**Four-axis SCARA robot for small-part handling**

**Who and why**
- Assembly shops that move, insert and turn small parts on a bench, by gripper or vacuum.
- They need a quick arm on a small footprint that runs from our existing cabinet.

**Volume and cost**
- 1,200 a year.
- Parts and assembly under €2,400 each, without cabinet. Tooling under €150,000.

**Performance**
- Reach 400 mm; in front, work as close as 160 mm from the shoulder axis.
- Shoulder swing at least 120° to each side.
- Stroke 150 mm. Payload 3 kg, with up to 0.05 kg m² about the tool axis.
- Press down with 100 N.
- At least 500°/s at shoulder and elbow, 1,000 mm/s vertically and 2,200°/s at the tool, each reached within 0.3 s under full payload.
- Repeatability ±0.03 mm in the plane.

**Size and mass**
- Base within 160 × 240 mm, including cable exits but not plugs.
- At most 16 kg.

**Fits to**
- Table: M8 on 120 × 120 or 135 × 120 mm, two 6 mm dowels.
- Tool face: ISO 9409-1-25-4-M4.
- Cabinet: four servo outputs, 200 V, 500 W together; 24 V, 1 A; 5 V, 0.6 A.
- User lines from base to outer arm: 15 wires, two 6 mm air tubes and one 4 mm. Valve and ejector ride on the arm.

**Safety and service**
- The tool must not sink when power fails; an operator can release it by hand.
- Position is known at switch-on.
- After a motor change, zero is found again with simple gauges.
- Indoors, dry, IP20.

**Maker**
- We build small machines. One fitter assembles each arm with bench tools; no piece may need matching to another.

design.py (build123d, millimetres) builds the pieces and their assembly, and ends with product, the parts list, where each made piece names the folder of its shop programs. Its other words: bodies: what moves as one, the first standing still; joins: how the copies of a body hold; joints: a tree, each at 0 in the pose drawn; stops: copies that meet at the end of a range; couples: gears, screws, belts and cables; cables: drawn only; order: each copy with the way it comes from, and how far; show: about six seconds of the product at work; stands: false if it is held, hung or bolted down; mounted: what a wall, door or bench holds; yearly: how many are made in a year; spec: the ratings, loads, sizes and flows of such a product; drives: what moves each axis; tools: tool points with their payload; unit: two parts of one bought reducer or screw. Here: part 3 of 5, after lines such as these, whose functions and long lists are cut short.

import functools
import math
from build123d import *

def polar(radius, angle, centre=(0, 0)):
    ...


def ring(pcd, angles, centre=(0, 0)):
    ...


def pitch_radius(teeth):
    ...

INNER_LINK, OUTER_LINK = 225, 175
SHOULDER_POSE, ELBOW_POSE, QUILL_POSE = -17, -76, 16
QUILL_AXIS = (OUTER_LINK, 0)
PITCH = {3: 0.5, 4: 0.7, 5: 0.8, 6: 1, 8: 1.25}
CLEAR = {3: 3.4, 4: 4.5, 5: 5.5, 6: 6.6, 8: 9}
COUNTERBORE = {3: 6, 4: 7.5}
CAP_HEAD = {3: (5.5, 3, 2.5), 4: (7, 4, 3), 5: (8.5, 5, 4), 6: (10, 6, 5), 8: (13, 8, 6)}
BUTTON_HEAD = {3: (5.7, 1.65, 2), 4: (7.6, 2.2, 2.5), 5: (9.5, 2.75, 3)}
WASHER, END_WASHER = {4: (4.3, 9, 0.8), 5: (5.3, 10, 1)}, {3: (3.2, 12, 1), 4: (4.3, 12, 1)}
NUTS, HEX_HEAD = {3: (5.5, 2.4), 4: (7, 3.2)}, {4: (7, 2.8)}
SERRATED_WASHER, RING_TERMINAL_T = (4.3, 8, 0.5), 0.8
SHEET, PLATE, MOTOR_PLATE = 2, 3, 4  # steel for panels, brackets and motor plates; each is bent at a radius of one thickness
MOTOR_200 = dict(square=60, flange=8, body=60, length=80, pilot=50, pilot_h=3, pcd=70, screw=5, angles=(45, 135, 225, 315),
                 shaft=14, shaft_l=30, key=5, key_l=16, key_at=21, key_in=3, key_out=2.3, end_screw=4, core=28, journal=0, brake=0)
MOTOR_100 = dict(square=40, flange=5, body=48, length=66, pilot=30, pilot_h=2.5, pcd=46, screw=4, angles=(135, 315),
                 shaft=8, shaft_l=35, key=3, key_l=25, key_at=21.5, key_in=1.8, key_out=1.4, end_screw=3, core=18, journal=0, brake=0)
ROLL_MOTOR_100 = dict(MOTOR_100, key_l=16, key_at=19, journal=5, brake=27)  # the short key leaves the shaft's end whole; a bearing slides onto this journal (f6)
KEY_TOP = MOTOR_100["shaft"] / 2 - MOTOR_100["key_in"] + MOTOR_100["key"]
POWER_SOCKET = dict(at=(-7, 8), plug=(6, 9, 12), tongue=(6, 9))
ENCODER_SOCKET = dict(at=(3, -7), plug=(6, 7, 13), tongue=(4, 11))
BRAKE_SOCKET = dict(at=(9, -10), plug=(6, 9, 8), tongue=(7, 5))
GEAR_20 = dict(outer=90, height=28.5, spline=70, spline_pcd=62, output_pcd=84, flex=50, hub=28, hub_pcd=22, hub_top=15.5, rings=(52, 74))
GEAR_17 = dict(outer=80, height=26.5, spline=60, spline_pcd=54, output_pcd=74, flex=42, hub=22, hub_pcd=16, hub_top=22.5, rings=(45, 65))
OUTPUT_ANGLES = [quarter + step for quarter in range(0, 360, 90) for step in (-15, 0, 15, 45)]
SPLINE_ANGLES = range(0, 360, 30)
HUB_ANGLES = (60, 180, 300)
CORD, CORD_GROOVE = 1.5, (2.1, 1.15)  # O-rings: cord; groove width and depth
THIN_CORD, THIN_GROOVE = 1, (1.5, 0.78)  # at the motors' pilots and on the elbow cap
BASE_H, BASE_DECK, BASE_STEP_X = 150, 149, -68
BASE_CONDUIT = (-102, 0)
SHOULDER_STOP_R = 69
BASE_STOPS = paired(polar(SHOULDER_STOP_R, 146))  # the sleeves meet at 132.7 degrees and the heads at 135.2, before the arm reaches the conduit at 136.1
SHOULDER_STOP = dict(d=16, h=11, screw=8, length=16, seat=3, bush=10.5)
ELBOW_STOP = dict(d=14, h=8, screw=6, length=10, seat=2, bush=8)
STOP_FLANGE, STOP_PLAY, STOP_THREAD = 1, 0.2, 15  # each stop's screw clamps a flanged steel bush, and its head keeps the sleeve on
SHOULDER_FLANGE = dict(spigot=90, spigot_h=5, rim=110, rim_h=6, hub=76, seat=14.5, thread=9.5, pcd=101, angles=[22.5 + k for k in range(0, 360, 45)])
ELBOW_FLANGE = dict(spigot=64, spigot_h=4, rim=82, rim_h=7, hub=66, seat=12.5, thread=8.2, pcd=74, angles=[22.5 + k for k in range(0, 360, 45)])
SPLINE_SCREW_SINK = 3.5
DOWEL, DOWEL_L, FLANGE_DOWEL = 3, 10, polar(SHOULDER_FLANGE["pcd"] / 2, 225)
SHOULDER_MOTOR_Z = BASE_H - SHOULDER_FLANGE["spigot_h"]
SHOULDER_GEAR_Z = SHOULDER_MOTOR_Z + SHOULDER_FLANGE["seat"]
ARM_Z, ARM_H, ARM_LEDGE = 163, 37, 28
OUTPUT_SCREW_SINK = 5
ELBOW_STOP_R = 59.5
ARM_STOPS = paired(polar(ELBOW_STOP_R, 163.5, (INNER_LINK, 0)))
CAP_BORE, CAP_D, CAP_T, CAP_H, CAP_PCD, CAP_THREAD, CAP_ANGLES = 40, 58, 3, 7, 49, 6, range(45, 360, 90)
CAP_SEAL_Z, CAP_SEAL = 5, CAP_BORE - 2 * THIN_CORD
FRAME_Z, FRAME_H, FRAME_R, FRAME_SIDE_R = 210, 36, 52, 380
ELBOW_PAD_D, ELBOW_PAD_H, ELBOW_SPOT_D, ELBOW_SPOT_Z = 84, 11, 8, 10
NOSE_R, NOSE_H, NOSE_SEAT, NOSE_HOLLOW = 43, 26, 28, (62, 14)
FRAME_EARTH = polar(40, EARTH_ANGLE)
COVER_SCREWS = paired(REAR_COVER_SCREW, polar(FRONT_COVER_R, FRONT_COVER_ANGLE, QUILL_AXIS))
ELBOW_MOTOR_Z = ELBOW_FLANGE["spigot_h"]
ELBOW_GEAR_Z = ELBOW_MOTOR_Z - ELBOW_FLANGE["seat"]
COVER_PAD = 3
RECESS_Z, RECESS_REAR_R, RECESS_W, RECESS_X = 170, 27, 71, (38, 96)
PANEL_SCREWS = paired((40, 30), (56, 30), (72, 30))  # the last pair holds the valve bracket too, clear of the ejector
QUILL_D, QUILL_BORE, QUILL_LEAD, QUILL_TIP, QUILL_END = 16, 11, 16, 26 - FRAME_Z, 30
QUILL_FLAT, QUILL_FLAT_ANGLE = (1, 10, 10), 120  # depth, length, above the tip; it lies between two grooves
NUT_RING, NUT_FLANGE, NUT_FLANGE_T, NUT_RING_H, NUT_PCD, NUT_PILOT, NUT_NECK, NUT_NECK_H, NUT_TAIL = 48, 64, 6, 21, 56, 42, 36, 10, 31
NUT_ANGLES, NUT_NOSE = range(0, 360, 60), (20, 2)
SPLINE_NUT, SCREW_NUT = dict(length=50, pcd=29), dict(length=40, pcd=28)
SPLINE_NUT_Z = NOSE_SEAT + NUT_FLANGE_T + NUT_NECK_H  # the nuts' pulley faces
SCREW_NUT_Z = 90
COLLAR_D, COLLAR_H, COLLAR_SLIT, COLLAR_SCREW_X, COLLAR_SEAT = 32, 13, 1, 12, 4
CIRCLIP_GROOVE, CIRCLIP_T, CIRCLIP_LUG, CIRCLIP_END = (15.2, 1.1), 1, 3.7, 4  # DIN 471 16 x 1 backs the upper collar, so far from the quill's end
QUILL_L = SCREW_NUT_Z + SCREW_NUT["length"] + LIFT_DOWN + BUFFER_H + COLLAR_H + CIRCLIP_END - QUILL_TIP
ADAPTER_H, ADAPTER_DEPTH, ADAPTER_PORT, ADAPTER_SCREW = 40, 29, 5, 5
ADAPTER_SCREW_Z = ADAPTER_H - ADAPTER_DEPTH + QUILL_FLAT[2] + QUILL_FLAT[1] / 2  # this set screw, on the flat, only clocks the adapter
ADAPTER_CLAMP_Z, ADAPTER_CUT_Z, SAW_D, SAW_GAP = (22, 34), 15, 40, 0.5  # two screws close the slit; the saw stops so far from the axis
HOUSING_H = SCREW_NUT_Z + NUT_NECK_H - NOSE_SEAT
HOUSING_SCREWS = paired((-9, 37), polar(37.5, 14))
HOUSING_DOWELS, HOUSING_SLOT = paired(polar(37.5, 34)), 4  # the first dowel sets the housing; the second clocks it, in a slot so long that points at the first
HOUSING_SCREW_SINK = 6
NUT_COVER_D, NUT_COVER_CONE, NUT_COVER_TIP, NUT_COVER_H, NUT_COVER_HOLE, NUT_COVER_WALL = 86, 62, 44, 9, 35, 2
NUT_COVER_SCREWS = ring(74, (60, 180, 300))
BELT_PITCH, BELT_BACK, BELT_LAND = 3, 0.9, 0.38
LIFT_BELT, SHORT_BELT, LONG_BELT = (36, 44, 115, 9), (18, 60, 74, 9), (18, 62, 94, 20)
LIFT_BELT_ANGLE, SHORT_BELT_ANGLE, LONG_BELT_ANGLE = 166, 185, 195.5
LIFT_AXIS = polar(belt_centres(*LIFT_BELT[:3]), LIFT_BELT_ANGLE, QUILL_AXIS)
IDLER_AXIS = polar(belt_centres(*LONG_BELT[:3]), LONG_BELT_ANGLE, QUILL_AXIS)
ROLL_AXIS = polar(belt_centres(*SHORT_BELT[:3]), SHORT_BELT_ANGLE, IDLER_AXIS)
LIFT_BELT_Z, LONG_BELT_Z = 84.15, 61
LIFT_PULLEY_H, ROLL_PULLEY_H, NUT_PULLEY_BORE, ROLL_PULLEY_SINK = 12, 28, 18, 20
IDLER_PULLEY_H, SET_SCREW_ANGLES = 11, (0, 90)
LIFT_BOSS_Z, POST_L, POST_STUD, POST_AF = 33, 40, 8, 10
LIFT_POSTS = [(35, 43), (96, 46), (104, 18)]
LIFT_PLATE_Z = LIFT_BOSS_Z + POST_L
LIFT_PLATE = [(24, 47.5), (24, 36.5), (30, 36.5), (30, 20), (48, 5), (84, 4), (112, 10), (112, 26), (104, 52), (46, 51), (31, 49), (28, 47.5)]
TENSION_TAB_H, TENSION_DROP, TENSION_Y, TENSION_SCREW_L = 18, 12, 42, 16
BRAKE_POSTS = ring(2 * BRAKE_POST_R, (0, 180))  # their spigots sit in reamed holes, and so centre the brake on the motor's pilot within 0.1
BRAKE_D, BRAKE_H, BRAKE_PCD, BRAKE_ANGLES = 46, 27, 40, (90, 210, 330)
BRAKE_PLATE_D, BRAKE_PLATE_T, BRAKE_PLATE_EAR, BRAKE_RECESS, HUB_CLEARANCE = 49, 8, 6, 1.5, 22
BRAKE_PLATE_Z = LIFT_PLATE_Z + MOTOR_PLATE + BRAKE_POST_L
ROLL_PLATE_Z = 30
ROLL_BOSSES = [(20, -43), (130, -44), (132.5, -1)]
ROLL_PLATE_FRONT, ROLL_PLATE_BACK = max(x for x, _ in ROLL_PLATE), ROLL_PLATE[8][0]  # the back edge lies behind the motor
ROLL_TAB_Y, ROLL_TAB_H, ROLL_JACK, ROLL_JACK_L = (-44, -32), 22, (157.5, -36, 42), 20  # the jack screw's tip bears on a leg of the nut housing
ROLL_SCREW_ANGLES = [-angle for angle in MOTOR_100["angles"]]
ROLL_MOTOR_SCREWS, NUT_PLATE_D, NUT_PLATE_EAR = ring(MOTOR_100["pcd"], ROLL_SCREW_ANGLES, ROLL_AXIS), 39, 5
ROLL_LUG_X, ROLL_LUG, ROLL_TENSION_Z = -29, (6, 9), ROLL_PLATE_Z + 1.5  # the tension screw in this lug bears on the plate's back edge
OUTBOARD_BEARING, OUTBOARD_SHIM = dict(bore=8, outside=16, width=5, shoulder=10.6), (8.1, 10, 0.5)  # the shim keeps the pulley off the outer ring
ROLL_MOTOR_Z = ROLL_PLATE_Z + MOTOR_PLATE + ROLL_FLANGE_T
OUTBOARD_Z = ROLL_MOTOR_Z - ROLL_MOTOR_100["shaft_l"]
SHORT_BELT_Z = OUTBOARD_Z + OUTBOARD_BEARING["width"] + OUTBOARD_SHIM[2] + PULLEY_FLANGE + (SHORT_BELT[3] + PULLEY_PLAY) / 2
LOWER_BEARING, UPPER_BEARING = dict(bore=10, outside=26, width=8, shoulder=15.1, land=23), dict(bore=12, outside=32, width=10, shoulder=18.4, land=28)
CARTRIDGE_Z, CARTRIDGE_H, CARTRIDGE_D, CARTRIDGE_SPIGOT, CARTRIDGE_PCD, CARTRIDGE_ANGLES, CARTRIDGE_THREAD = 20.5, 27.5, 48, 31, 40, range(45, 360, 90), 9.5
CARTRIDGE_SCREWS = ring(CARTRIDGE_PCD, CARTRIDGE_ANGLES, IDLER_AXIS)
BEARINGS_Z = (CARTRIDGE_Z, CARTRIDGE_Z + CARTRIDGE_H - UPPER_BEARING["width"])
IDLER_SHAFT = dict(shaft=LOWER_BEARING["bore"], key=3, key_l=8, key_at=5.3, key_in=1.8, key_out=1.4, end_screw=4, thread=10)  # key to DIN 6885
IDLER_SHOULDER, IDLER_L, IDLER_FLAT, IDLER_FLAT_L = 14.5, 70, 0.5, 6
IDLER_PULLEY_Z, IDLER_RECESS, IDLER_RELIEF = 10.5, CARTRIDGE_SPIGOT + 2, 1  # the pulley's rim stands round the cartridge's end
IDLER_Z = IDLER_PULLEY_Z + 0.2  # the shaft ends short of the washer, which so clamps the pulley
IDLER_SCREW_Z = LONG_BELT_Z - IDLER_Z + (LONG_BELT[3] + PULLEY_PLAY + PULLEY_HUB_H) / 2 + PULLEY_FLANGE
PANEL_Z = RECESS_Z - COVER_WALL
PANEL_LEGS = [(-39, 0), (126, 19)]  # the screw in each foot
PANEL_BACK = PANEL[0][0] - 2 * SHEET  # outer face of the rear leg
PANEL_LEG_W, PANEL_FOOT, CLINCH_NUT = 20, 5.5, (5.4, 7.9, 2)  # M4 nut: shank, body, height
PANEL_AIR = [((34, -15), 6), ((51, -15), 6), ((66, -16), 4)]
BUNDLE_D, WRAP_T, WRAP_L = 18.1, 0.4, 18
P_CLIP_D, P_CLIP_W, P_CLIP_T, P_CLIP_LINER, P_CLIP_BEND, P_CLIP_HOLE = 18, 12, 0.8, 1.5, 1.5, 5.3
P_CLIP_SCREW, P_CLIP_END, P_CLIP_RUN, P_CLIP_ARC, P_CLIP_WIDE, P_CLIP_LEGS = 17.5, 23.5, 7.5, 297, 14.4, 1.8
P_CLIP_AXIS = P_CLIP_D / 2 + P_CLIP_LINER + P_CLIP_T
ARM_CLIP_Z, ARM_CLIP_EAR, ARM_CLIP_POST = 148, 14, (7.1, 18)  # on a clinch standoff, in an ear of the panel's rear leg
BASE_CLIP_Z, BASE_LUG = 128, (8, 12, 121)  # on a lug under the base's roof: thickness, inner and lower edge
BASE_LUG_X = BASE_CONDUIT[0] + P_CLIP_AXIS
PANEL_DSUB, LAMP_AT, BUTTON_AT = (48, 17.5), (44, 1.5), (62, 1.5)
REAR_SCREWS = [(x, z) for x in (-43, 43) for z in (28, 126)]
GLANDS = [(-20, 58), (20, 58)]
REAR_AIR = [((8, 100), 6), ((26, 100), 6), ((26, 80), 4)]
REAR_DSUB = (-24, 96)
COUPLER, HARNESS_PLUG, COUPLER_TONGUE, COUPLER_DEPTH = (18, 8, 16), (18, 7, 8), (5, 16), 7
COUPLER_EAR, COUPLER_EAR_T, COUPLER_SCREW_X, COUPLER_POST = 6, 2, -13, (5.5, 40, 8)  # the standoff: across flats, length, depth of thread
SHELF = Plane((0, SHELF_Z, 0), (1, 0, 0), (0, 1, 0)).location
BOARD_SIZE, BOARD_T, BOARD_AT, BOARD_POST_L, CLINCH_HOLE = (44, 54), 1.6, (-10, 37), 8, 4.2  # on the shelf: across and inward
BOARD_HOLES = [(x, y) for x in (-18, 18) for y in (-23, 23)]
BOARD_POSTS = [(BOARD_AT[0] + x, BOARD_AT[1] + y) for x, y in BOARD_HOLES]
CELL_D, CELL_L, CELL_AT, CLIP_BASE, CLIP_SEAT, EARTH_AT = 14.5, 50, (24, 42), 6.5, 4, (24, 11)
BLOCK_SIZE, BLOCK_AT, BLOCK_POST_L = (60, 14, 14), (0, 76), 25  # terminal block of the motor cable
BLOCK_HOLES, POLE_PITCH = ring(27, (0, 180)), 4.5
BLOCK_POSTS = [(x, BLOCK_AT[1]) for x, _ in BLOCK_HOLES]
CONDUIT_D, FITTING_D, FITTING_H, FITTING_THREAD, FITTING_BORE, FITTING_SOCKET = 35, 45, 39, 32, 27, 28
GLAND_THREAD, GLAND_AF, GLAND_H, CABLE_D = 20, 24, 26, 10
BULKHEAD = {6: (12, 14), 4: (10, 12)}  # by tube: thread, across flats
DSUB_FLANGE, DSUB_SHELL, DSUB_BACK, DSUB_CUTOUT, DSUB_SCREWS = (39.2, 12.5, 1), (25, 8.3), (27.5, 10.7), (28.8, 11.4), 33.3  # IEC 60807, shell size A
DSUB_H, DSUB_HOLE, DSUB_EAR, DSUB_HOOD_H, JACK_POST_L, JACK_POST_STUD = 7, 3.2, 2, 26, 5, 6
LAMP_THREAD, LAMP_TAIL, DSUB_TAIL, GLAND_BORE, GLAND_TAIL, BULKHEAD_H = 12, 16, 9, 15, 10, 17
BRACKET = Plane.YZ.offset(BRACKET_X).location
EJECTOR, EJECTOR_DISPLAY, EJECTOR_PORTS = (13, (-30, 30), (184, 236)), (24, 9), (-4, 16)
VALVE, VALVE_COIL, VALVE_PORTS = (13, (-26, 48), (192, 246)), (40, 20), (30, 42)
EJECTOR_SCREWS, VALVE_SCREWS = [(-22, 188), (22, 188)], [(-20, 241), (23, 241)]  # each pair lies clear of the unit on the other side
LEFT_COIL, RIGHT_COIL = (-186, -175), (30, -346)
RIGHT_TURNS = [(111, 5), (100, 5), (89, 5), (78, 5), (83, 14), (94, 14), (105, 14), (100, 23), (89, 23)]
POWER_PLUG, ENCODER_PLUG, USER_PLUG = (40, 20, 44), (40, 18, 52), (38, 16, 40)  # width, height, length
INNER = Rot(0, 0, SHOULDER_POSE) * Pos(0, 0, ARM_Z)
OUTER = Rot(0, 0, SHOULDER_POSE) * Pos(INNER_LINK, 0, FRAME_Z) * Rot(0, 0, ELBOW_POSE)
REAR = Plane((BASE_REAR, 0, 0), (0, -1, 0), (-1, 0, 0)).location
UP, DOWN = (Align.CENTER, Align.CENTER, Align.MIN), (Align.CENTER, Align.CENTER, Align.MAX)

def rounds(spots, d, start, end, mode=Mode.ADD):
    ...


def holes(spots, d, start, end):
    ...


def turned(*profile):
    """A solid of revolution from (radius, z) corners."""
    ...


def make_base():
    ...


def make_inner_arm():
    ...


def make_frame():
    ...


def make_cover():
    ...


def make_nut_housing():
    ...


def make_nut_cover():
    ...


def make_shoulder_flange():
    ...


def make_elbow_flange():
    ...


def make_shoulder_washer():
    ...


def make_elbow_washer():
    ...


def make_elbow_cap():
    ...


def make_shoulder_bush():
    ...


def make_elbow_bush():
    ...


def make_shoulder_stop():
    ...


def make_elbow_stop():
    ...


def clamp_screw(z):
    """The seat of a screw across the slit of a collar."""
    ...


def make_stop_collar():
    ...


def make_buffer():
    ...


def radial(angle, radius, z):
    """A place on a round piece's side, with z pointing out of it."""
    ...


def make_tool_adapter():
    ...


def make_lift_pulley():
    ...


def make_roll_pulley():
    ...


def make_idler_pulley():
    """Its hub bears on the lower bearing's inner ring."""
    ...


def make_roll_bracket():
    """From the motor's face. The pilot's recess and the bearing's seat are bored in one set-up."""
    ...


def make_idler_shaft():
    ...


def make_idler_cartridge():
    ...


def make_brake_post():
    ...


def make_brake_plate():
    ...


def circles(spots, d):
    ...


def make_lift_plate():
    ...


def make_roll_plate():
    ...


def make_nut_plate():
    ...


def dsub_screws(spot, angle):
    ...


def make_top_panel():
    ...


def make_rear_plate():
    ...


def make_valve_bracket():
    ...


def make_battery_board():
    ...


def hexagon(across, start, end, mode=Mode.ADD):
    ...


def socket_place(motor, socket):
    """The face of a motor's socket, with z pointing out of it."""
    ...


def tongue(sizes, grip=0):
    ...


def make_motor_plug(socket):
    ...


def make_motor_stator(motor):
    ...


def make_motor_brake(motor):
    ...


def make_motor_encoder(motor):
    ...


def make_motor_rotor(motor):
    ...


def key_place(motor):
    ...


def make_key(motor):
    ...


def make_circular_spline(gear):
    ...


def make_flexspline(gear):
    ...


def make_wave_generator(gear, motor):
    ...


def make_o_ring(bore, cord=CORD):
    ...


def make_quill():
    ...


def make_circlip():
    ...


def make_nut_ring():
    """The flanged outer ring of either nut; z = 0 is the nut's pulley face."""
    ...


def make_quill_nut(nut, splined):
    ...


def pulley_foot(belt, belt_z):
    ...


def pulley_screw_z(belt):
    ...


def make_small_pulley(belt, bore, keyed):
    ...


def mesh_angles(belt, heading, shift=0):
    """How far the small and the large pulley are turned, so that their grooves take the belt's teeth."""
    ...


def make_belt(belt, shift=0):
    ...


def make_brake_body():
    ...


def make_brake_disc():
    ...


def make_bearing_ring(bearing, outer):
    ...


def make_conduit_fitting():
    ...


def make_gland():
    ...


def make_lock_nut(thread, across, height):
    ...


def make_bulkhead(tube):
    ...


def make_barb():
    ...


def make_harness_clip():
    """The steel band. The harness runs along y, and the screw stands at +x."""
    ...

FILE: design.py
def make_clip_liner():
    with BuildPart() as liner:
        with BuildSketch(Plane.YZ) as channel:  # it grips the band's edges
            with Locations((0, P_CLIP_LINER / 2)):
                Rectangle(P_CLIP_WIDE, 2 * P_CLIP_T + P_CLIP_LINER)
            with Locations((0, P_CLIP_T / 2)):
                Rectangle(P_CLIP_W + 0.1, P_CLIP_T + 0.1, mode=Mode.SUBTRACT)
            with Locations((0, -0.5)):
                Rectangle(P_CLIP_W - 4, 1.2, mode=Mode.SUBTRACT)
        extrude(amount=P_CLIP_RUN)
        revolve(channel.sketch, axis=Axis((0, 0, P_CLIP_AXIS), (0, 1, 0)), revolution_arc=P_CLIP_ARC)
        split(bisect_by=Plane.XY)
    return liner.part


def dsub_shell(grown=0, sizes=DSUB_SHELL):
    with BuildSketch() as shell:
        Trapezoid(*[size + 2 * grown for size in sizes], 80)
        fillet(shell.vertices(), 2 + grown)
    return shell.sketch


def make_dsub_plug():
    ear = DSUB_FLANGE[2] + JACK_POST_L
    with BuildPart() as plug:
        with BuildSketch(Plane.XY.offset(ear)):
            RectangleRounded(*DSUB_FLANGE[:2], 1)
            circles(dsub_screws((0, 0), 0), DSUB_HOLE)
        extrude(amount=DSUB_EAR)
        with BuildSketch(Plane.XY.offset(ear + DSUB_EAR)):
            RectangleRounded(DSUB_SHELL[0] + 1, DSUB_FLANGE[1], 3)
        extrude(amount=DSUB_HOOD_H - ear - DSUB_EAR, taper=4)
        extrude(Pos(0, 0, ear) * dsub_shell(0.5), 1 - JACK_POST_L)
        extrude(dsub_shell(0.1), DSUB_H + 0.1, mode=Mode.SUBTRACT)
    return plug.part

def make_dsub():
    with BuildPart() as socket:
        with BuildSketch():
            RectangleRounded(*DSUB_FLANGE[:2], 1)
            circles(dsub_screws((0, 0), 0), DSUB_HOLE)
        extrude(amount=DSUB_FLANGE[2])
        extrude(dsub_shell(), DSUB_H)
        extrude(dsub_shell(0, DSUB_BACK), -DSUB_TAIL)
        holes([(2.77 * (k - (count - 1) / 2), y) for count, y in ((8, -1.42), (7, 1.42)) for k in range(count)], 1.2, 3, DSUB_H)
    return socket.part


def make_user_coupler():
    """Its wires enter at z = 0, beside the ear."""
    with BuildPart() as coupler:
        Box(*COUPLER, align=UP)
        chamfer(coupler.edges().filter_by(Axis.Z), 0.5)
        with BuildSketch():
            SlotCenterPoint((COUPLER_SCREW_X / 2, 0), (COUPLER_SCREW_X, 0), COUPLER_EAR)
            circles([(COUPLER_SCREW_X, 0)], DSUB_HOLE)
        extrude(amount=COUPLER_EAR_T)
        extrude(Pos(0, 0, COUPLER[2]) * tongue(COUPLER_TONGUE), -COUPLER_DEPTH, mode=Mode.SUBTRACT)
    return coupler.part


def make_harness_plug():
    with BuildPart() as plug:
        Box(*HARNESS_PLUG, align=UP)
        chamfer(plug.edges().filter_by(Axis.Z), 0.5)
        extrude(tongue(COUPLER_TONGUE, 0.04), -COUPLER_DEPTH)
    return plug.part


def make_pilot(dome):
    """The run lamp, or with a flat top the brake release button."""
    with BuildPart() as pilot:
        rounds([(0, 0)], LAMP_THREAD - 3, 0, 3 + dome)
        fillet(pilot.edges().group_by(Axis.Z)[-1], dome - 0.5)
        rounds([(0, 0)], LAMP_THREAD + 2, 0, 2)
        rounds([(0, 0)], LAMP_THREAD, -LAMP_TAIL, 0)
    return pilot.part


def make_cell():
    with BuildPart() as cell:
        Cylinder(CELL_D / 2, CELL_L)
        fillet(cell.edges().filter_by(GeomType.CIRCLE), 1)
    return cell.part


def make_cell_clip():
    centre = CLIP_BASE + CELL_D / 2
    with BuildPart() as clip:
        with BuildSketch(Plane.XZ):
            Rectangle(10, centre, align=(Align.CENTER, Align.MIN))
            with Locations((0, centre)):
                Circle(CELL_D / 2 + 1.3)
                Circle(CELL_D / 2, mode=Mode.SUBTRACT)
                Rectangle(CELL_D - 2.5, CELL_D, align=(Align.CENTER, Align.MIN), mode=Mode.SUBTRACT)
        extrude(amount=8, both=True)
        holes([(0, 0)], CLINCH_HOLE + 0.1, 0, centre)
        holes([(0, 0)], COUNTERBORE[3] + 0.5, CLIP_SEAT, centre)
    return clip.part


def make_terminal_block():
    length, width, height = BLOCK_SIZE
    with BuildPart() as block:
        Box(length, width, height, align=UP)
        with Locations((0, 0, height)):
            with GridLocations(POLE_PITCH, 1, 12, 1):  # grooves between the poles
                Box(0.8, width, 1.5, mode=Mode.SUBTRACT)
        holes(BLOCK_HOLES, CLEAR[3], 0, height)
    return block.part


def make_ring_terminal():
    with BuildPart() as terminal:
        with BuildSketch():
            Circle(4)
            Rectangle(14, 4, align=(Align.MIN, Align.CENTER))
            Circle(WASHER[4][0] / 2, mode=Mode.SUBTRACT)
        extrude(amount=RING_TERMINAL_T)
        with Locations(radial(0, 7, 2.2)):
            Cylinder(2.2, 7, align=UP)
    return terminal.part


def slab(unit, start):
    thick, (y0, y1), (z0, z1) = unit
    with Locations((y0, z0, start)):
        Box(y1 - y0, z1 - z0, thick, align=Align.MIN)


def make_ejector():
    thick, (y0, y1), (z0, z1) = EJECTOR
    with BuildPart() as ejector:
        slab(EJECTOR, -thick)
        chamfer(ejector.edges().filter_by(Axis.Z), 1.5)
        with Locations((y0, (z0 + z1) / 2 + 2, -thick / 2)):
            Box(2, *EJECTOR_DISPLAY, mode=Mode.SUBTRACT)
        with Locations(*[Location((y0, z, -thick / 2), (0, -90, 0)) for z in (z0 + 7, z1 - 6)]):  # keys of the pressure switch
            Cylinder(2.2, 1, align=UP)
        with Locations(*[Location((y, z1, -thick / 2), (-90, 0, 0)) for y in EJECTOR_PORTS]):  # supply and vacuum
            Cylinder(4.5, 8, align=UP)
            holes([(0, 0)], 6.1, 0, 8)
        with Locations(((y0 + y1) / 2, z0 + 16, -thick)):
            Box(y1 - y0 - 16, 14, 2, mode=Mode.SUBTRACT)
        holes(EJECTOR_SCREWS, CLEAR[3], -thick, 0)
    return ejector.part


def make_ejector_display():
    thick, (y0, _), (z0, z1) = EJECTOR
    with BuildPart() as display:
        with Locations((y0 + 0.5, (z0 + z1) / 2 + 2, -thick / 2)):
            Box(1, *EJECTOR_DISPLAY)
    return display.part


def make_valve():
    thick, (y0, y1), (z0, z1) = VALVE
    with BuildPart() as valve:
        slab(VALVE, PLATE)
        slab((thick, (y1 - 24, y1), (z1, z1 + VALVE_COIL[1] - 4)), PLATE)
        chamfer(valve.edges().filter_by(Axis.Z), 1.5)
        with Locations(*[((y0 + y1) / 2, z, PLATE + thick) for z in (z0 + 22, z0 + 34)]):  # seams between sub-base, spool and pilot
            Box(y1 - y0, 1, 1.6, mode=Mode.SUBTRACT)
        with Locations(*[Location((y, z1 + VALVE_COIL[1] - 4, PLATE + thick / 2), (-90, 0, 0)) for y in VALVE_PORTS]):
            Cylinder(4.5, 6, align=UP)
            holes([(0, 0)], 6.1, -2, 6)
        holes(VALVE_SCREWS, CLEAR[3], PLATE, PLATE + thick)
    return valve.part


def make_valve_coil():
    thick, (y0, _), (_, z1) = VALVE
    with BuildPart() as coil:
        slab((thick, (y0 + 4, y0 + 4 + VALVE_COIL[0]), (z1, z1 + VALVE_COIL[1])), PLATE)
        fillet(coil.edges().filter_by(Axis.Z).group_by(Axis.Y)[-1], 3)
    return coil.part


def make_cable_plug(width, height, length):
    """A hooded plug that lies flat; its cable enters at the origin, along x."""
    with BuildPart() as plug:
        with BuildSketch():
            Polygon((0, -9), (8, -9), (20, -width / 2), (length, -width / 2), (length, width / 2), (20, width / 2), (8, 9), (0, 9), align=None)
        extrude(amount=height / 2, both=True)
        chamfer(plug.edges().filter_by(Plane.XY), 1.5)
        with Locations((length, 0, 0)):
            Box(14, width - 10, height - 7)
            with Locations((7, 0, 0)):
                Box(12, width - 13, height - 10, mode=Mode.SUBTRACT)
        with Locations((length - 12, 0, height / 2)):  # latch
            Box(20, 10, 4)
    return plug.part


# Bought: fasteners

def make_cap_screw(size, length):
    head, height, key = CAP_HEAD[size]
    with BuildPart() as screw:
        add(turned((0, -length), (0.4 * size, -length), (size / 2, 0.1 * size - length), (size / 2, 0), (head / 2, 0), (head / 2, 0.9 * height), (0.45 * head, height), (0, height)))
        hexagon(key, 0.45 * height, height, Mode.SUBTRACT)
    return screw.part


def make_button_screw(size, length):
    head, height, key = BUTTON_HEAD[size]
    with BuildPart() as screw:
        with BuildSketch(Plane.XZ):
            with BuildLine():
                Polyline((0.7 * key, height), (0, height), (0, -length), (0.4 * size, -length), (size / 2, 0.1 * size - length), (size / 2, 0), (head / 2, 0), (head / 2, 0.15 * height))
                RadiusArc((head / 2, 0.15 * height), (0.7 * key, height), -0.6 * head)
            make_face()
        revolve(axis=Axis.Z)
        hexagon(key, 0.4 * height, height, Mode.SUBTRACT)
    return screw.part


def make_hexagon_bolt(size, length):
    across, height = HEX_HEAD[size]
    with BuildPart() as bolt:
        add(turned((0, -length), (0.4 * size, -length), (size / 2, 0.1 * size - length), (size / 2, 0), (0, 0)))
        hexagon(across, 0, height)
    return bolt.part


def make_set_screw(size, length):
    with BuildPart() as screw:
        add(turned((0, -length), (0.38 * size, -length), (size / 2, 0.12 * size - length), (size / 2, 0), (0, 0)))
        hexagon(size / 2, -size / 2, 0, Mode.SUBTRACT)
    return screw.part


def make_tube(bore, outside, height):
    """A washer, a clinch standoff, or a wrap of tape."""
    with BuildPart() as tube:
        Cylinder(outside / 2, height, align=UP)
        holes([(0, 0)], bore, 0, height)
    return tube.part


def make_post(size, across, length, stud):
    with BuildPart() as post:
        hexagon(across, 0, length)
        rounds([(0, 0)], size, -stud, 0)
        holes([(0, 0)], size, length - min(2 * size, length - 1), length)
    return post.part


def make_standoff(size, across, length, depth):
    with BuildPart() as standoff:
        hexagon(across, 0, length)
        holes([(0, 0)], size, 0, depth)
        holes([(0, 0)], size, length - depth, length)
    return standoff.part


def make_pin(d, length):
    """A dowel, or a clinch stud."""
    with BuildPart() as pin:
        Cylinder(d / 2, length, align=UP)
        chamfer(pin.edges().filter_by(GeomType.CIRCLE), 0.3)
    return pin.part


def make_clinch_nut():
    shank, body, height = CLINCH_NUT
    return turned((2, -0.9), (shank / 2, -0.9), (shank / 2, 0), (body / 2, 0), (body / 2, height), (2, height))


# Where the drives stand. Each rotor is turned so that its pulley meshes with its belt

FLIP = Rot(180, 0, 0)
SHOULDER_MOTOR, SHOULDER_GEAR = Pos(0, 0, SHOULDER_MOTOR_Z), Pos(0, 0, SHOULDER_GEAR_Z)
SHOULDER_OUTPUT = Rot(0, 0, SHOULDER_POSE) * SHOULDER_GEAR
ELBOW_MOTOR, ELBOW_GEAR = (OUTER * Pos(0, 0, z) * Rot(0, 0, 90) * Rot(0, 180, 0) for z in (ELBOW_MOTOR_Z, ELBOW_GEAR_Z))  # its plugs face away from the roll motor
ELBOW_OUTPUT = INNER * Pos(INNER_LINK, 0, FRAME_Z + ELBOW_GEAR_Z - ARM_Z) * Rot(0, 180, 0)
ELBOW_CAP = INNER * Pos(INNER_LINK, 0, 0)
NOSE = OUTER * Pos(*QUILL_AXIS)

LIFT_ROTOR_TURN, SCREW_NUT_TURN = mesh_angles(LIFT_BELT, LIFT_BELT_ANGLE - 180)
IDLER_TURN, QUILL_TURN = mesh_angles(LONG_BELT, LONG_BELT_ANGLE - 180)
QUILL_TURN += QUILL_POSE * 360 / LONG_BELT[1]
SHORT_BELT_SHIFT = math.radians(mesh_angles(SHORT_BELT, SHORT_BELT_ANGLE - 180)[1] - IDLER_TURN) * pitch_radius(SHORT_BELT[1]) % BELT_PITCH
ROLL_ROTOR_TURN = mesh_angles(SHORT_BELT, SHORT_BELT_ANGLE - 180, SHORT_BELT_SHIFT)[0]

LIFT_UNIT, ROLL_UNIT, IDLER_UNIT = (OUTER * Pos(*axis) for axis in (LIFT_AXIS, ROLL_AXIS, IDLER_AXIS))
LIFT_SHAFT, ROLL_SHAFT, IDLER = LIFT_UNIT * Rot(0, 0, LIFT_ROTOR_TURN), ROLL_UNIT * Rot(0, 0, ROLL_ROTOR_TURN), IDLER_UNIT * Rot(0, 0, IDLER_TURN)
LIFT_MOTOR, LIFT_ROTOR = (place * Pos(0, 0, LIFT_PLATE_Z) for place in (LIFT_UNIT, LIFT_SHAFT))
ROLL_MOTOR, ROLL_ROTOR = (place * Pos(0, 0, ROLL_MOTOR_Z) * FLIP for place in (ROLL_UNIT * Rot(0, 0, 180), ROLL_SHAFT))
LIFT_DRIVER = LIFT_SHAFT * Pos(0, 0, pulley_foot(LIFT_BELT, LIFT_BELT_Z))
ROLL_DRIVER = ROLL_SHAFT * Pos(0, 0, pulley_foot(SHORT_BELT, SHORT_BELT_Z))
IDLER_DRIVER = IDLER * Pos(0, 0, pulley_foot(LONG_BELT, LONG_BELT_Z))
BRAKE_Z = BRAKE_PLATE_Z + BRAKE_PLATE_T
LIFT_SHAFT_END, IDLER_END = LIFT_ROTOR * Pos(0, 0, MOTOR_100["shaft_l"]), IDLER * Pos(0, 0, IDLER_PULLEY_Z) * FLIP
IDLER_KEY = IDLER * Pos(0, 0, IDLER_Z) * key_place(IDLER_SHAFT)
TENSION_SCREWS = [OUTER * Pos(LIFT_POSTS[0][0], TENSION_Y) * radial(180, POST_AF / 2 + TENSION_SCREW_L, LIFT_PLATE_Z - TENSION_DROP),
                  OUTER * Pos(ROLL_PLATE_BACK, ROLL_AXIS[1]) * radial(180, TENSION_SCREW_L, ROLL_TENSION_Z)]
ROLL_JACK_SCREW = OUTER * Pos(*ROLL_JACK) * radial(180, ROLL_JACK_L, 0)
TENSION_NUTS = [OUTER * Pos(0, TENSION_Y) * radial(0, LIFT_PLATE[0][0] - MOTOR_PLATE, LIFT_PLATE_Z - TENSION_DROP),
                OUTER * Pos(0, ROLL_JACK[1]) * radial(0, ROLL_PLATE_FRONT + 2 * MOTOR_PLATE, ROLL_JACK[2]),
                ROLL_UNIT * radial(180, ROLL_LUG[0] / 2 - ROLL_LUG_X, ROLL_TENSION_Z)]

SPLINE_RING, SCREW_RING = NOSE * Pos(0, 0, SPLINE_NUT_Z), NOSE * Pos(0, 0, SCREW_NUT_Z) * FLIP
SPLINE_NUT_AT, SCREW_NUT_AT = SPLINE_RING * Rot(0, 0, QUILL_TURN), SCREW_RING * Rot(0, 0, -SCREW_NUT_TURN)
QUILL = NOSE * Pos(0, 0, QUILL_TIP) * Rot(0, 0, QUILL_TURN)
COLLARS = [QUILL * Pos(0, 0, z) for z in (QUILL_END, QUILL_L - CIRCLIP_END - COLLAR_H)]
COLLAR_SCREWS = [place * clamp_screw(COLLAR_H / 2) for place in COLLARS]
ADAPTER = QUILL * Pos(0, 0, ADAPTER_DEPTH - ADAPTER_H) * Rot(0, 0, QUILL_FLAT_ANGLE - 90)

TOP_PANEL, REAR_PANEL, ON_SHELF = OUTER * Pos(0, 0, PANEL_Z), REAR * Pos(0, 0, SHEET), REAR * SHELF * Pos(0, 0, SHEET)
FITTINGS = [Pos(*BASE_CONDUIT, BASE_DECK), TOP_PANEL]
CLIP_POST = OUTER * Plane.YZ.offset(PANEL_BACK).location * Pos(P_CLIP_SCREW, ARM_CLIP_Z)
HARNESS_CLIPS = [Plane((BASE_LUG_X, 0, BASE_CLIP_Z), (0, 1, 0), (-1, 0, 0)).location, CLIP_POST * Pos(-P_CLIP_SCREW, 0, ARM_CLIP_POST[1])]
DSUBS = [REAR_PANEL * Pos(*REAR_DSUB) * Rot(0, 0, 90), TOP_PANEL * Pos(*PANEL_DSUB)]
COUPLER_FOOT = DSUBS[0] * Pos(-DSUB_SCREWS / 2, 0, -SHEET) * FLIP
COUPLER_AT = COUPLER_FOOT * Pos(-COUPLER_SCREW_X, 0, COUPLER_POST[1])
BOARD = ON_SHELF * Pos(*BOARD_AT, BOARD_POST_L - SHEET)
BLOCK = ON_SHELF * Pos(*BLOCK_AT, BLOCK_POST_L - SHEET)
EARTH, ARM_EARTH = ON_SHELF * Pos(*EARTH_AT) * Rot(0, 0, 130), OUTER * Pos(*FRAME_EARTH, FRAME_H)
VACUUM_UNIT = OUTER * BRACKET
MOTORS = {"Shoulder": (SHOULDER_MOTOR, MOTOR_200), "Elbow": (ELBOW_MOTOR, MOTOR_100), "Lift": (LIFT_MOTOR, MOTOR_100), "Roll": (ROLL_MOTOR, ROLL_MOTOR_100)}
POWER_PLUG_AT = Pos(*polar(POWER_PLUG[2] - 2, 150, LEFT_COIL), POWER_PLUG[1] / 2) * Rot(0, 0, 300)
ENCODER_PLUG_AT = Pos(*polar(RIGHT_TURNS[0][0] + ENCODER_PLUG[0] / 2 + 4, -36, RIGHT_COIL), ENCODER_PLUG[1] / 2) * Rot(0, 0, 60)
USER_PLUG_AT = Pos(*polar(RIGHT_TURNS[0][0] + USER_PLUG[0] / 2 + 10, 190, RIGHT_COIL), USER_PLUG[1] / 2) * Rot(0, 0, 90)


def on(place, spots, z=0):
    return [place * Pos(x, y, z) for x, y in spots]


def under(place, spots, z=0):
    return [spot * FLIP for spot in on(place, spots, z)]


def air_ports(tube, z=0):
    return [spot for panel, air in ((REAR_PANEL, REAR_AIR), (TOP_PANEL, PANEL_AIR)) for spot in on(panel, [at for at, size in air if size == tube], z)]


if __name__ == "__main__":
    cap_screw, button_screw, set_screw = (functools.cache(make) for make in (make_cap_screw, make_button_screw, make_set_screw))
    washer_4, washer_5, bulkhead_6, bulkhead_4 = make_tube(*WASHER[4]), make_tube(*WASHER[5]), make_bulkhead(6), make_bulkhead(4)
    stator, encoder, rotor, key = make_motor_stator(MOTOR_100), make_motor_encoder(MOTOR_100), make_motor_rotor(MOTOR_100), make_key(MOTOR_100)
    shoulder_stop, elbow_stop, collar, nut_ring, fitting = make_shoulder_stop(), make_elbow_stop(), make_stop_collar(), make_nut_ring(), make_conduit_fitting()
    shoulder_stops = [*on(Pos(), BASE_STOPS, BASE_H), *under(INNER, [(SHOULDER_STOP_R, 0)])]
    elbow_stops = [*on(INNER, ARM_STOPS, ARM_H), *under(OUTER, [(ELBOW_STOP_R, 0)])]
    assembly = Compound(children=[
        Pos() * make_base(),  # Base-1
        SHOULDER_MOTOR * make_shoulder_flange(),  # Shoulder flange-1
        SHOULDER_MOTOR * Pos(0, 0, THIN_GROOVE[1] / 2) * make_o_ring(MOTOR_200["pilot"], THIN_CORD),  # Shoulder motor seal-1
        *[spot * cap_screw(4, 12) for spot in on(Pos(), ring(SHOULDER_FLANGE["pcd"], SHOULDER_FLANGE["angles"]), BASE_H + SHOULDER_FLANGE["rim_h"])],  # Shoulder flange screw
        Pos(*FLANGE_DOWEL, BASE_H - DOWEL_L / 2) * make_pin(DOWEL, DOWEL_L),  # Flange dowel-1
        SHOULDER_MOTOR * make_motor_stator(MOTOR_200),  # Shoulder stator-1
        SHOULDER_MOTOR * make_motor_encoder(MOTOR_200),  # Shoulder encoder-1
        SHOULDER_MOTOR * make_motor_rotor(MOTOR_200),  # Shoulder rotor-1
        SHOULDER_MOTOR * key_place(MOTOR_200) * make_key(MOTOR_200),  # Shoulder key-1
        *[spot * cap_screw(5, 16) for spot in under(SHOULDER_MOTOR, ring(MOTOR_200["pcd"], MOTOR_200["angles"]), -MOTOR_200["flange"])],  # Shoulder motor screw
        SHOULDER_GEAR * make_circular_spline(GEAR_20),  # Shoulder circular spline-1
        SHOULDER_OUTPUT * make_flexspline(GEAR_20),  # Shoulder flexspline-1
        SHOULDER_GEAR * make_wave_generator(GEAR_20, MOTOR_200),  # Shoulder wave generator-1
        SHOULDER_GEAR * Pos(0, 0, CORD_GROOVE[1] / 2) * make_o_ring(GEAR_20["rings"][0]),  # Shoulder inner seal-1
        SHOULDER_GEAR * Pos(0, 0, GEAR_20["height"] - CORD_GROOVE[1] / 2) * make_o_ring(GEAR_20["rings"][1]),  # Shoulder outer seal-1
        *[spot * cap_screw(3, 16) for spot in under(SHOULDER_MOTOR, ring(GEAR_20["spline_pcd"], SPLINE_ANGLES), SPLINE_SCREW_SINK)],  # Shoulder spline screw
        SHOULDER_GEAR * Pos(0, 0, GEAR_20["hub_top"]) * make_shoulder_washer(),  # Shoulder washer-1
        *[spot * cap_screw(3, 10) for spot in on(SHOULDER_GEAR, ring(GEAR_20["hub_pcd"], HUB_ANGLES), GEAR_20["hub_top"] + PLATE)],  # Shoulder hub screw
        SHOULDER_GEAR * Pos(0, 0, GEAR_20["hub_top"] + PLATE) * cap_screw(4, 12),  # Shoulder shaft screw-1
        *[spot * make_shoulder_bush() for spot in shoulder_stops],  # Shoulder bush
        *[spot * Pos(0, 0, STOP_FLANGE) * shoulder_stop for spot in shoulder_stops],  # Shoulder stop
        *[spot * Pos(0, 0, SHOULDER_STOP["seat"]) * cap_screw(SHOULDER_STOP["screw"], SHOULDER_STOP["length"]) for spot in shoulder_stops],  # Shoulder stop screw

        INNER * make_inner_arm(),  # Inner arm-1
        *[spot * cap_screw(3, 16) for spot in on(INNER, ring(GEAR_20["output_pcd"], OUTPUT_ANGLES), ARM_H - OUTPUT_SCREW_SINK)],  # Shoulder output screw
        *[spot * cap_screw(3, 16) for spot in under(ELBOW_CAP, ring(GEAR_17["output_pcd"], OUTPUT_ANGLES), OUTPUT_SCREW_SINK)],  # Elbow output screw
        ELBOW_CAP * make_elbow_cap(),  # Elbow cap-1
        ELBOW_CAP * Pos(0, 0, CAP_SEAL_Z) * make_o_ring(CAP_SEAL, THIN_CORD),  # Cap seal-1
        *[spot * button_screw(3, 8) for spot in under(ELBOW_CAP, ring(CAP_PCD, CAP_ANGLES))],  # Elbow cap screw
        *[spot * make_elbow_bush() for spot in elbow_stops],  # Elbow bush
        *[spot * Pos(0, 0, STOP_FLANGE) * elbow_stop for spot in elbow_stops],  # Elbow stop
        *[spot * Pos(0, 0, ELBOW_STOP["seat"]) * cap_screw(ELBOW_STOP["screw"], ELBOW_STOP["length"]) for spot in elbow_stops],  # Elbow stop screw
        ELBOW_MOTOR * make_elbow_flange(),  # Elbow flange-1
        ELBOW_MOTOR * Pos(0, 0, THIN_GROOVE[1] / 2) * make_o_ring(MOTOR_100["pilot"], THIN_CORD),  # Elbow motor seal-1
        ELBOW_MOTOR * stator,  # Elbow stator-1
        ELBOW_MOTOR * encoder,  # Elbow encoder-1
        ELBOW_MOTOR * rotor,  # Elbow rotor-1
        *[place * key_place(MOTOR_100) * key for place in (ELBOW_MOTOR, LIFT_ROTOR)],  # Motor key
        *[spot * cap_screw(4, 12) for spot in under(ELBOW_MOTOR, ring(MOTOR_100["pcd"], MOTOR_100["angles"]), -MOTOR_100["flange"])],  # Elbow motor screw
        ELBOW_GEAR * make_circular_spline(GEAR_17),  # Elbow circular spline-1
        ELBOW_OUTPUT * make_flexspline(GEAR_17),  # Elbow flexspline-1
        ELBOW_GEAR * make_wave_generator(GEAR_17, MOTOR_100),  # Elbow wave generator-1
        ELBOW_GEAR * Pos(0, 0, CORD_GROOVE[1] / 2) * make_o_ring(GEAR_17["rings"][0]),  # Elbow inner seal-1
        ELBOW_GEAR * Pos(0, 0, GEAR_17["height"] - CORD_GROOVE[1] / 2) * make_o_ring(GEAR_17["rings"][1]),  # Elbow outer seal-1
        *[spot * cap_screw(3, 16) for spot in under(ELBOW_MOTOR, ring(GEAR_17["spline_pcd"], SPLINE_ANGLES), SPLINE_SCREW_SINK)],  # Elbow spline screw
        ELBOW_GEAR * Pos(0, 0, GEAR_17["hub_top"]) * make_elbow_washer(),  # Elbow washer-1
        *[spot * cap_screw(3, 10) for spot in on(ELBOW_GEAR, [(0, 0), *ring(GEAR_17["hub_pcd"], HUB_ANGLES)], GEAR_17["hub_top"] + PLATE)],  # Elbow hub screw

        OUTER * make_frame(),  # Outer arm frame-1
        *[spot * cap_screw(4, 16) for spot in on(OUTER, ring(ELBOW_FLANGE["pcd"], ELBOW_FLANGE["angles"]), ELBOW_SPOT_Z)],  # Frame screw
        *[place * nut_ring for place in (SPLINE_RING, SCREW_RING)],  # Nut bearing
        *[spot * cap_screw(4, 12) for z in (NOSE_SEAT, NOSE_SEAT + HOUSING_H) for spot in on(NOSE, ring(NUT_PCD, NUT_ANGLES), z + NUT_FLANGE_T)],  # Nut bearing screw
        SPLINE_NUT_AT * make_quill_nut(SPLINE_NUT, True),  # Spline nut-1
        SPLINE_NUT_AT * make_roll_pulley(),  # Roll pulley-1
        *[spot * cap_screw(4, 16) for spot in on(SPLINE_NUT_AT, ring(SPLINE_NUT["pcd"], NUT_ANGLES), ROLL_PULLEY_H - ROLL_PULLEY_SINK)],  # Roll pulley screw
        NOSE * Pos(0, 0, NOSE_SEAT) * make_nut_housing(),  # Nut housing-1
        *[spot * make_pin(DOWEL, DOWEL_L) for spot in on(NOSE, HOUSING_DOWELS, NOSE_SEAT - DOWEL_L / 2)],  # Housing dowel
        *[spot * cap_screw(4, 30) for spot in under(NOSE, HOUSING_SCREWS, HOUSING_SCREW_SINK)],  # Housing screw
        SCREW_NUT_AT * make_quill_nut(SCREW_NUT, False),  # Screw nut-1
        SCREW_NUT_AT * make_lift_pulley(),  # Lift pulley-1
        *[spot * cap_screw(4, 20) for spot in on(SCREW_NUT_AT, ring(SCREW_NUT["pcd"], NUT_ANGLES), LIFT_PULLEY_H)],  # Lift pulley screw
        NOSE * make_nut_cover(),  # Nut cover-1
        *[spot * button_screw(3, 8) for spot in under(NOSE, NUT_COVER_SCREWS, -NUT_COVER_WALL)],  # Nut cover screw

        QUILL * make_quill(),  # Quill-1
        *[place * collar for place in COLLARS],  # Stop collar
        *[place * cap_screw(4, 12) for place in COLLAR_SCREWS],  # Collar screw
        *[place * make_buffer() for place in (COLLARS[0] * Pos(0, 0, COLLAR_H), COLLARS[1] * FLIP)],  # Buffer
        COLLARS[1] * Pos(0, 0, COLLAR_H) * make_circlip(),  # Quill circlip-1
        ADAPTER * make_tool_adapter(),  # Tool adapter-1
        QUILL * make_barb(),  # Tube barb-1
        ADAPTER * radial(90, QUILL_D / 2 - QUILL_FLAT[0] + 8, ADAPTER_SCREW_Z) * set_screw(ADAPTER_SCREW, 8),  # Adapter screw-1
        *[ADAPTER * clamp_screw(z) * cap_screw(4, 12) for z in ADAPTER_CLAMP_Z],  # Adapter clamp screw

        *[spot * make_post(5, POST_AF, POST_L, POST_STUD) for spot in on(OUTER, LIFT_POSTS, LIFT_BOSS_Z)],  # Lift post
        OUTER * Pos(0, 0, LIFT_PLATE_Z) * make_lift_plate(),  # Lift plate-1
        *[spot * washer_5 for spot in on(OUTER, LIFT_POSTS, LIFT_PLATE_Z + MOTOR_PLATE)],  # Lift plate washer
        *[spot * cap_screw(5, 12) for spot in on(OUTER, LIFT_POSTS, LIFT_PLATE_Z + MOTOR_PLATE + WASHER[5][2])],  # Lift plate screw
        *[place * cap_screw(4, TENSION_SCREW_L) for place in TENSION_SCREWS],  # Tension screw
        *[place * make_lock_nut(4, *NUTS[4]) for place in TENSION_NUTS],  # Tension nut
        LIFT_MOTOR * stator,  # Lift stator-1
        LIFT_MOTOR * encoder,  # Lift encoder-1
        LIFT_ROTOR * rotor,  # Lift rotor-1
        *[spot * cap_screw(4, 10) for spot in under(LIFT_MOTOR, ring(MOTOR_100["pcd"], MOTOR_100["angles"]), -MOTOR_100["flange"])],  # Motor screw
        LIFT_DRIVER * make_small_pulley(LIFT_BELT, MOTOR_100["shaft"], True),  # Lift motor pulley-1
        *[place * radial(0, KEY_TOP + 5, pulley_screw_z(belt)) * set_screw(4, 5) for place, belt in ((LIFT_DRIVER, LIFT_BELT), (ROLL_DRIVER, SHORT_BELT))],  # Pulley set screw

        LIFT_UNIT * Pos(0, 0, LIFT_BELT_Z) * Rot(0, 0, LIFT_BELT_ANGLE - 180) * make_belt(LIFT_BELT),  # Lift belt-1
        *[spot * make_brake_post() for spot in on(LIFT_MOTOR, BRAKE_POSTS, MOTOR_PLATE)],  # Brake post
        LIFT_UNIT * Pos(0, 0, BRAKE_PLATE_Z) * make_brake_plate(),  # Brake plate-1
        *[spot * button_screw(4, 8) for spot in under(LIFT_MOTOR, BRAKE_POSTS)],  # Brake post screw
        *[spot * button_screw(4, 12) for spot in on(LIFT_UNIT, BRAKE_POSTS, BRAKE_Z + BRAKE_RECESS)],  # Brake plate screw
        LIFT_UNIT * Pos(0, 0, BRAKE_Z) * make_brake_body(),  # Brake-1
        LIFT_SHAFT * Pos(0, 0, BRAKE_Z) * make_brake_disc(),  # Brake disc-1
        *[spot * cap_screw(3, 35) for spot in on(LIFT_UNIT, ring(BRAKE_PCD, BRAKE_ANGLES), BRAKE_Z + BRAKE_H)],  # Brake screw
        LIFT_SHAFT_END * make_tube(*END_WASHER[3]),  # Brake hub washer-1
        LIFT_SHAFT_END * Pos(0, 0, END_WASHER[3][2]) * cap_screw(3, 8),  # Brake hub screw-1

        OUTER * Pos(0, 0, ROLL_PLATE_Z) * make_roll_plate(),  # Roll plate-1
        *[spot * washer_4 for spot in on(OUTER, ROLL_BOSSES, ROLL_PLATE_Z + MOTOR_PLATE)],  # Roll plate washer
        *[spot * cap_screw(4, 12) for spot in on(OUTER, ROLL_BOSSES, ROLL_PLATE_Z + MOTOR_PLATE + WASHER[4][2])],  # Roll plate screw
        ROLL_JACK_SCREW * make_hexagon_bolt(4, ROLL_JACK_L),  # Roll tension screw-1
        *[spot * cap_screw(4, 12) for spot in under(OUTER, CARTRIDGE_SCREWS, ROLL_PLATE_Z)],  # Cartridge screw
        ROLL_UNIT * Pos(0, 0, ROLL_PLATE_Z - MOTOR_PLATE) * Rot(0, 0, ROLL_SCREW_ANGLES[0]) * make_nut_plate(),  # Nut plate-1
        ROLL_UNIT * Pos(0, 0, ROLL_MOTOR_Z) * make_roll_bracket(),  # Roll bracket-1
        *[spot * cap_screw(4, 22) for spot in on(OUTER, ROLL_MOTOR_SCREWS, ROLL_MOTOR_Z + MOTOR_100["flange"])],  # Roll motor screw
        ROLL_MOTOR * stator,  # Roll stator-1
        ROLL_MOTOR * make_motor_brake(ROLL_MOTOR_100),  # Roll brake-1
        ROLL_MOTOR * make_motor_encoder(ROLL_MOTOR_100),  # Roll encoder-1
        ROLL_ROTOR * make_motor_rotor(ROLL_MOTOR_100),  # Roll rotor-1
        ROLL_ROTOR * key_place(ROLL_MOTOR_100) * make_key(ROLL_MOTOR_100),  # Roll key-1
        ROLL_DRIVER * make_small_pulley(SHORT_BELT, MOTOR_100["shaft"], True),  # Roll motor pulley-1
        ROLL_SHAFT * Pos(0, 0, OUTBOARD_Z + OUTBOARD_BEARING["width"]) * make_tube(*OUTBOARD_SHIM),  # Outboard shim-1
        ROLL_UNIT * Pos(0, 0, OUTBOARD_Z) * make_bearing_ring(OUTBOARD_BEARING, True),  # Outboard bearing outer-1
        ROLL_SHAFT * Pos(0, 0, OUTBOARD_Z) * make_bearing_ring(OUTBOARD_BEARING, False),  # Outboard bearing inner-1
        ROLL_UNIT * Pos(0, 0, SHORT_BELT_Z) * Rot(0, 0, SHORT_BELT_ANGLE - 180) * make_belt(SHORT_BELT, SHORT_BELT_SHIFT),  # Short roll belt-1
        IDLER_UNIT * Pos(0, 0, CARTRIDGE_Z) * make_idler_cartridge(),  # Idler cartridge-1
        IDLER_UNIT * Pos(0, 0, BEARINGS_Z[0]) * make_bearing_ring(LOWER_BEARING, True),  # Idler bearing outer-1
        IDLER * Pos(0, 0, BEARINGS_Z[0]) * make_bearing_ring(LOWER_BEARING, False),  # Idler bearing inner-1
        IDLER_UNIT * Pos(0, 0, BEARINGS_Z[1]) * make_bearing_ring(UPPER_BEARING, True),  # Upper idler bearing outer-1
        IDLER * Pos(0, 0, BEARINGS_Z[1]) * make_bearing_ring(UPPER_BEARING, False),  # Upper idler bearing inner-1
        IDLER * Pos(0, 0, IDLER_Z) * make_idler_shaft(),  # Idler shaft-1
        IDLER_KEY * make_key(IDLER_SHAFT),  # Idler key-1
        IDLER * Pos(0, 0, IDLER_PULLEY_Z) * make_idler_pulley(),  # Idler pulley-1
        IDLER_END * make_tube(*END_WASHER[4]),  # Idler washer-1
        IDLER_END * Pos(0, 0, END_WASHER[4][2]) * button_screw(4, 10),  # Idler end screw-1
        IDLER_DRIVER * make_small_pulley(LONG_BELT, IDLER_SHAFT["shaft"], False),  # Idler small pulley-1
        *[IDLER * radial(angle, IDLER_SHAFT["shaft"] / 2 - IDLER_FLAT + 5, IDLER_Z + IDLER_SCREW_Z) * set_screw(4, 5) for angle in SET_SCREW_ANGLES],  # Idler set screw
        IDLER_UNIT * Pos(0, 0, LONG_BELT_Z) * Rot(0, 0, LONG_BELT_ANGLE - 180) * make_belt(LONG_BELT),  # Long roll belt-1
        *[place * socket_place(motor, POWER_SOCKET) * make_motor_plug(POWER_SOCKET) for place, motor in MOTORS.values()],  # Motor plug
        *[place * socket_place(motor, ENCODER_SOCKET) * make_motor_plug(ENCODER_SOCKET) for place, motor in MOTORS.values()],  # Encoder lead plug
        ROLL_MOTOR * socket_place(ROLL_MOTOR_100, BRAKE_SOCKET) * make_motor_plug(BRAKE_SOCKET),  # Brake plug-1

        OUTER * make_top_panel(),  # Top panel-1
        *[spot * cap_screw(4, 10) for spot in on(OUTER, PANEL_LEGS, FRAME_H + SHEET)],  # Panel leg screw
        *[spot * make_clinch_nut() for spot in under(TOP_PANEL, PANEL_SCREWS, -SHEET)],  # Clinch nut
        *[place * fitting for place in FITTINGS],  # Conduit fitting
        TOP_PANEL * Pos(0, 0, -SHEET) * FLIP * make_lock_nut(FITTING_THREAD, 36, 4),  # Conduit locknut-1
        *[spot * bulkhead_6 for spot in air_ports(6)],  # Air fitting 6
        *[spot * bulkhead_4 for spot in air_ports(4)],  # Air fitting 4
        *[spot * FLIP * make_lock_nut(*BULKHEAD[6], 3) for spot in air_ports(6, -SHEET)],  # Air fitting nut 6
        *[spot * FLIP * make_lock_nut(*BULKHEAD[4], 3) for spot in air_ports(4, -SHEET)],  # Air fitting nut 4
        *[place * make_dsub() for place in DSUBS],  # User socket
        *[spot * make_post(3, 4.8, JACK_POST_L, JACK_POST_STUD) for place in DSUBS for spot in on(place, dsub_screws((0, 0), 0), DSUB_FLANGE[2])],  # Jack post
        *[spot * make_lock_nut(3, *NUTS[3]) for place, count in zip(DSUBS, (1, 2)) for spot in under(place, dsub_screws((0, 0), 0)[:count], -SHEET)],  # Jack nut
        COUPLER_FOOT * make_standoff(3, *COUPLER_POST),  # Coupler standoff-1
        COUPLER_AT * make_user_coupler(),  # User coupler-1
        COUPLER_AT * Pos(COUPLER_SCREW_X, 0, COUPLER_EAR_T) * button_screw(3, 8),  # Coupler screw-1
        COUPLER_AT * Pos(0, 0, COUPLER[2]) * make_harness_plug(),  # Harness plug-1
        DSUBS[1] * make_dsub_plug(),  # Valve plug-1
        *[spot * button_screw(3, 5) for spot in on(DSUBS[1], dsub_screws((0, 0), 0), DSUB_FLANGE[2] + JACK_POST_L + DSUB_EAR)],  # Plug screw
        CLIP_POST * make_tube(5, *ARM_CLIP_POST),  # Harness standoff-1
        *[place * make_harness_clip() for place in HARNESS_CLIPS],  # Harness clip
        *[place * make_clip_liner() for place in HARNESS_CLIPS],  # Harness clip liner
        *[place * Pos(0, -WRAP_L / 2, P_CLIP_AXIS) * Rot(-90, 0, 0) * make_tube(BUNDLE_D, BUNDLE_D + 2 * WRAP_T, WRAP_L) for place in HARNESS_CLIPS],  # Harness wrap
        *[place * Pos(P_CLIP_SCREW, 0, P_CLIP_LEGS) * button_screw(5, 10) for place in HARNESS_CLIPS],  # Harness clip screw
        TOP_PANEL * Pos(*LAMP_AT) * make_pilot(4.5),  # Run lamp-1
        TOP_PANEL * Pos(*BUTTON_AT) * make_pilot(1),  # Brake button-1
        *[spot * make_lock_nut(LAMP_THREAD, 14, 2) for spot in under(TOP_PANEL, [LAMP_AT, BUTTON_AT], -SHEET)],  # Pilot nut
        OUTER * make_cover(),  # Cover-1
        *[spot * washer_4 for spot in on(OUTER, COVER_SCREWS, FRAME_H + COVER_PAD)],  # Cover washer
        *[spot * cap_screw(4, 12) for spot in on(OUTER, COVER_SCREWS, FRAME_H + COVER_PAD + WASHER[4][2])],  # Cover screw
        *[spot * button_screw(4, 8) for spot in on(OUTER, PANEL_SCREWS[:-2], RECESS_Z)],  # Panel screw

        OUTER * make_valve_bracket(),  # Valve bracket-1
        *[spot * button_screw(4, 10) for spot in on(OUTER, PANEL_SCREWS[-2:], RECESS_Z + PLATE)],  # Bracket screw
        VACUUM_UNIT * make_valve(),  # Valve-1
        VACUUM_UNIT * make_valve_coil(),  # Valve coil-1
        *[spot * cap_screw(3, 16) for spot in on(VACUUM_UNIT, VALVE_SCREWS, PLATE + VALVE[0])],  # Valve screw
        VACUUM_UNIT * make_ejector(),  # Ejector-1
        VACUUM_UNIT * make_ejector_display(),  # Ejector display-1
        *[spot * cap_screw(3, 16) for spot in under(VACUUM_UNIT, EJECTOR_SCREWS, -EJECTOR[0])],  # Ejector screw

        REAR * make_rear_plate(),  # Rear plate-1
        *[spot * button_screw(4, 10) for spot in on(REAR_PANEL, REAR_SCREWS)],  # Rear plate screw
        *[spot * make_gland() for spot in on(REAR_PANEL, GLANDS)],  # Cable gland
        *[spot * make_lock_nut(GLAND_THREAD, GLAND_AF, 5) for spot in under(REAR, GLANDS)],  # Gland locknut
        *[spot * make_tube(3, CLINCH_HOLE, BOARD_POST_L) for spot in on(ON_SHELF, BOARD_POSTS, -SHEET)],  # Board standoff
        BOARD * make_battery_board(),  # Battery board-1
        *[spot * button_screw(3, 8) for spot in on(BOARD, BOARD_HOLES, BOARD_T)],  # Board screw
        ON_SHELF * Pos(*CELL_AT, -SHEET) * make_tube(3, CLINCH_HOLE, SHEET + CLIP_SEAT),  # Clip standoff-1
        ON_SHELF * Pos(*CELL_AT) * make_cell_clip(),  # Cell clip-1
        ON_SHELF * Pos(*CELL_AT, CLIP_SEAT) * button_screw(3, 5),  # Clip screw-1
        ON_SHELF * Pos(*CELL_AT, CLIP_BASE + CELL_D / 2) * Rot(90, 0, 0) * make_cell(),  # Backup cell-1
        *[spot * make_tube(3, CLINCH_HOLE, BLOCK_POST_L) for spot in on(ON_SHELF, BLOCK_POSTS, -SHEET)],  # Block standoff
        BLOCK * make_terminal_block(),  # Terminal block-1
        *[spot * cap_screw(3, 20) for spot in on(BLOCK, BLOCK_HOLES, BLOCK_SIZE[2])],  # Block screw
        *[place * make_ring_terminal() for place in (EARTH, ARM_EARTH)],  # Earth terminal
        *[place * Pos(0, 0, RING_TERMINAL_T) * make_tube(*SERRATED_WASHER) for place in (EARTH, ARM_EARTH)],  # Earth washer
        ARM_EARTH * Pos(0, 0, RING_TERMINAL_T + SERRATED_WASHER[2]) * cap_screw(4, 8),  # Earth screw-1
        EARTH * Pos(0, 0, -SHEET) * make_pin(4, 10),  # Earth stud-1
        EARTH * Pos(0, 0, RING_TERMINAL_T + SERRATED_WASHER[2]) * make_lock_nut(4, *NUTS[4]),  # Earth nut-1
        POWER_PLUG_AT * make_cable_plug(*POWER_PLUG),  # Power plug-1
        ENCODER_PLUG_AT * make_cable_plug(*ENCODER_PLUG),  # Encoder plug-1
        USER_PLUG_AT * make_cable_plug(*USER_PLUG),  # User plug-1
    ])


# Product: pieces

def made(folder, material, finish):
    return {"folder": folder, "material": material, "finish": finish}


def bought(name, material, finish, grams, threads=(), **more):
    return {"bought": name, "material": material, "finish": finish, "grams": grams, **({"threads": list(threads)} if threads else {}), **more}


def thread(d, start, end, spot=(0, 0), male=False, pitch=None):
    return {"male": male, "d": d, "pitch": pitch or PITCH[d], "from": [*spot, start], "to": [*spot, end]}
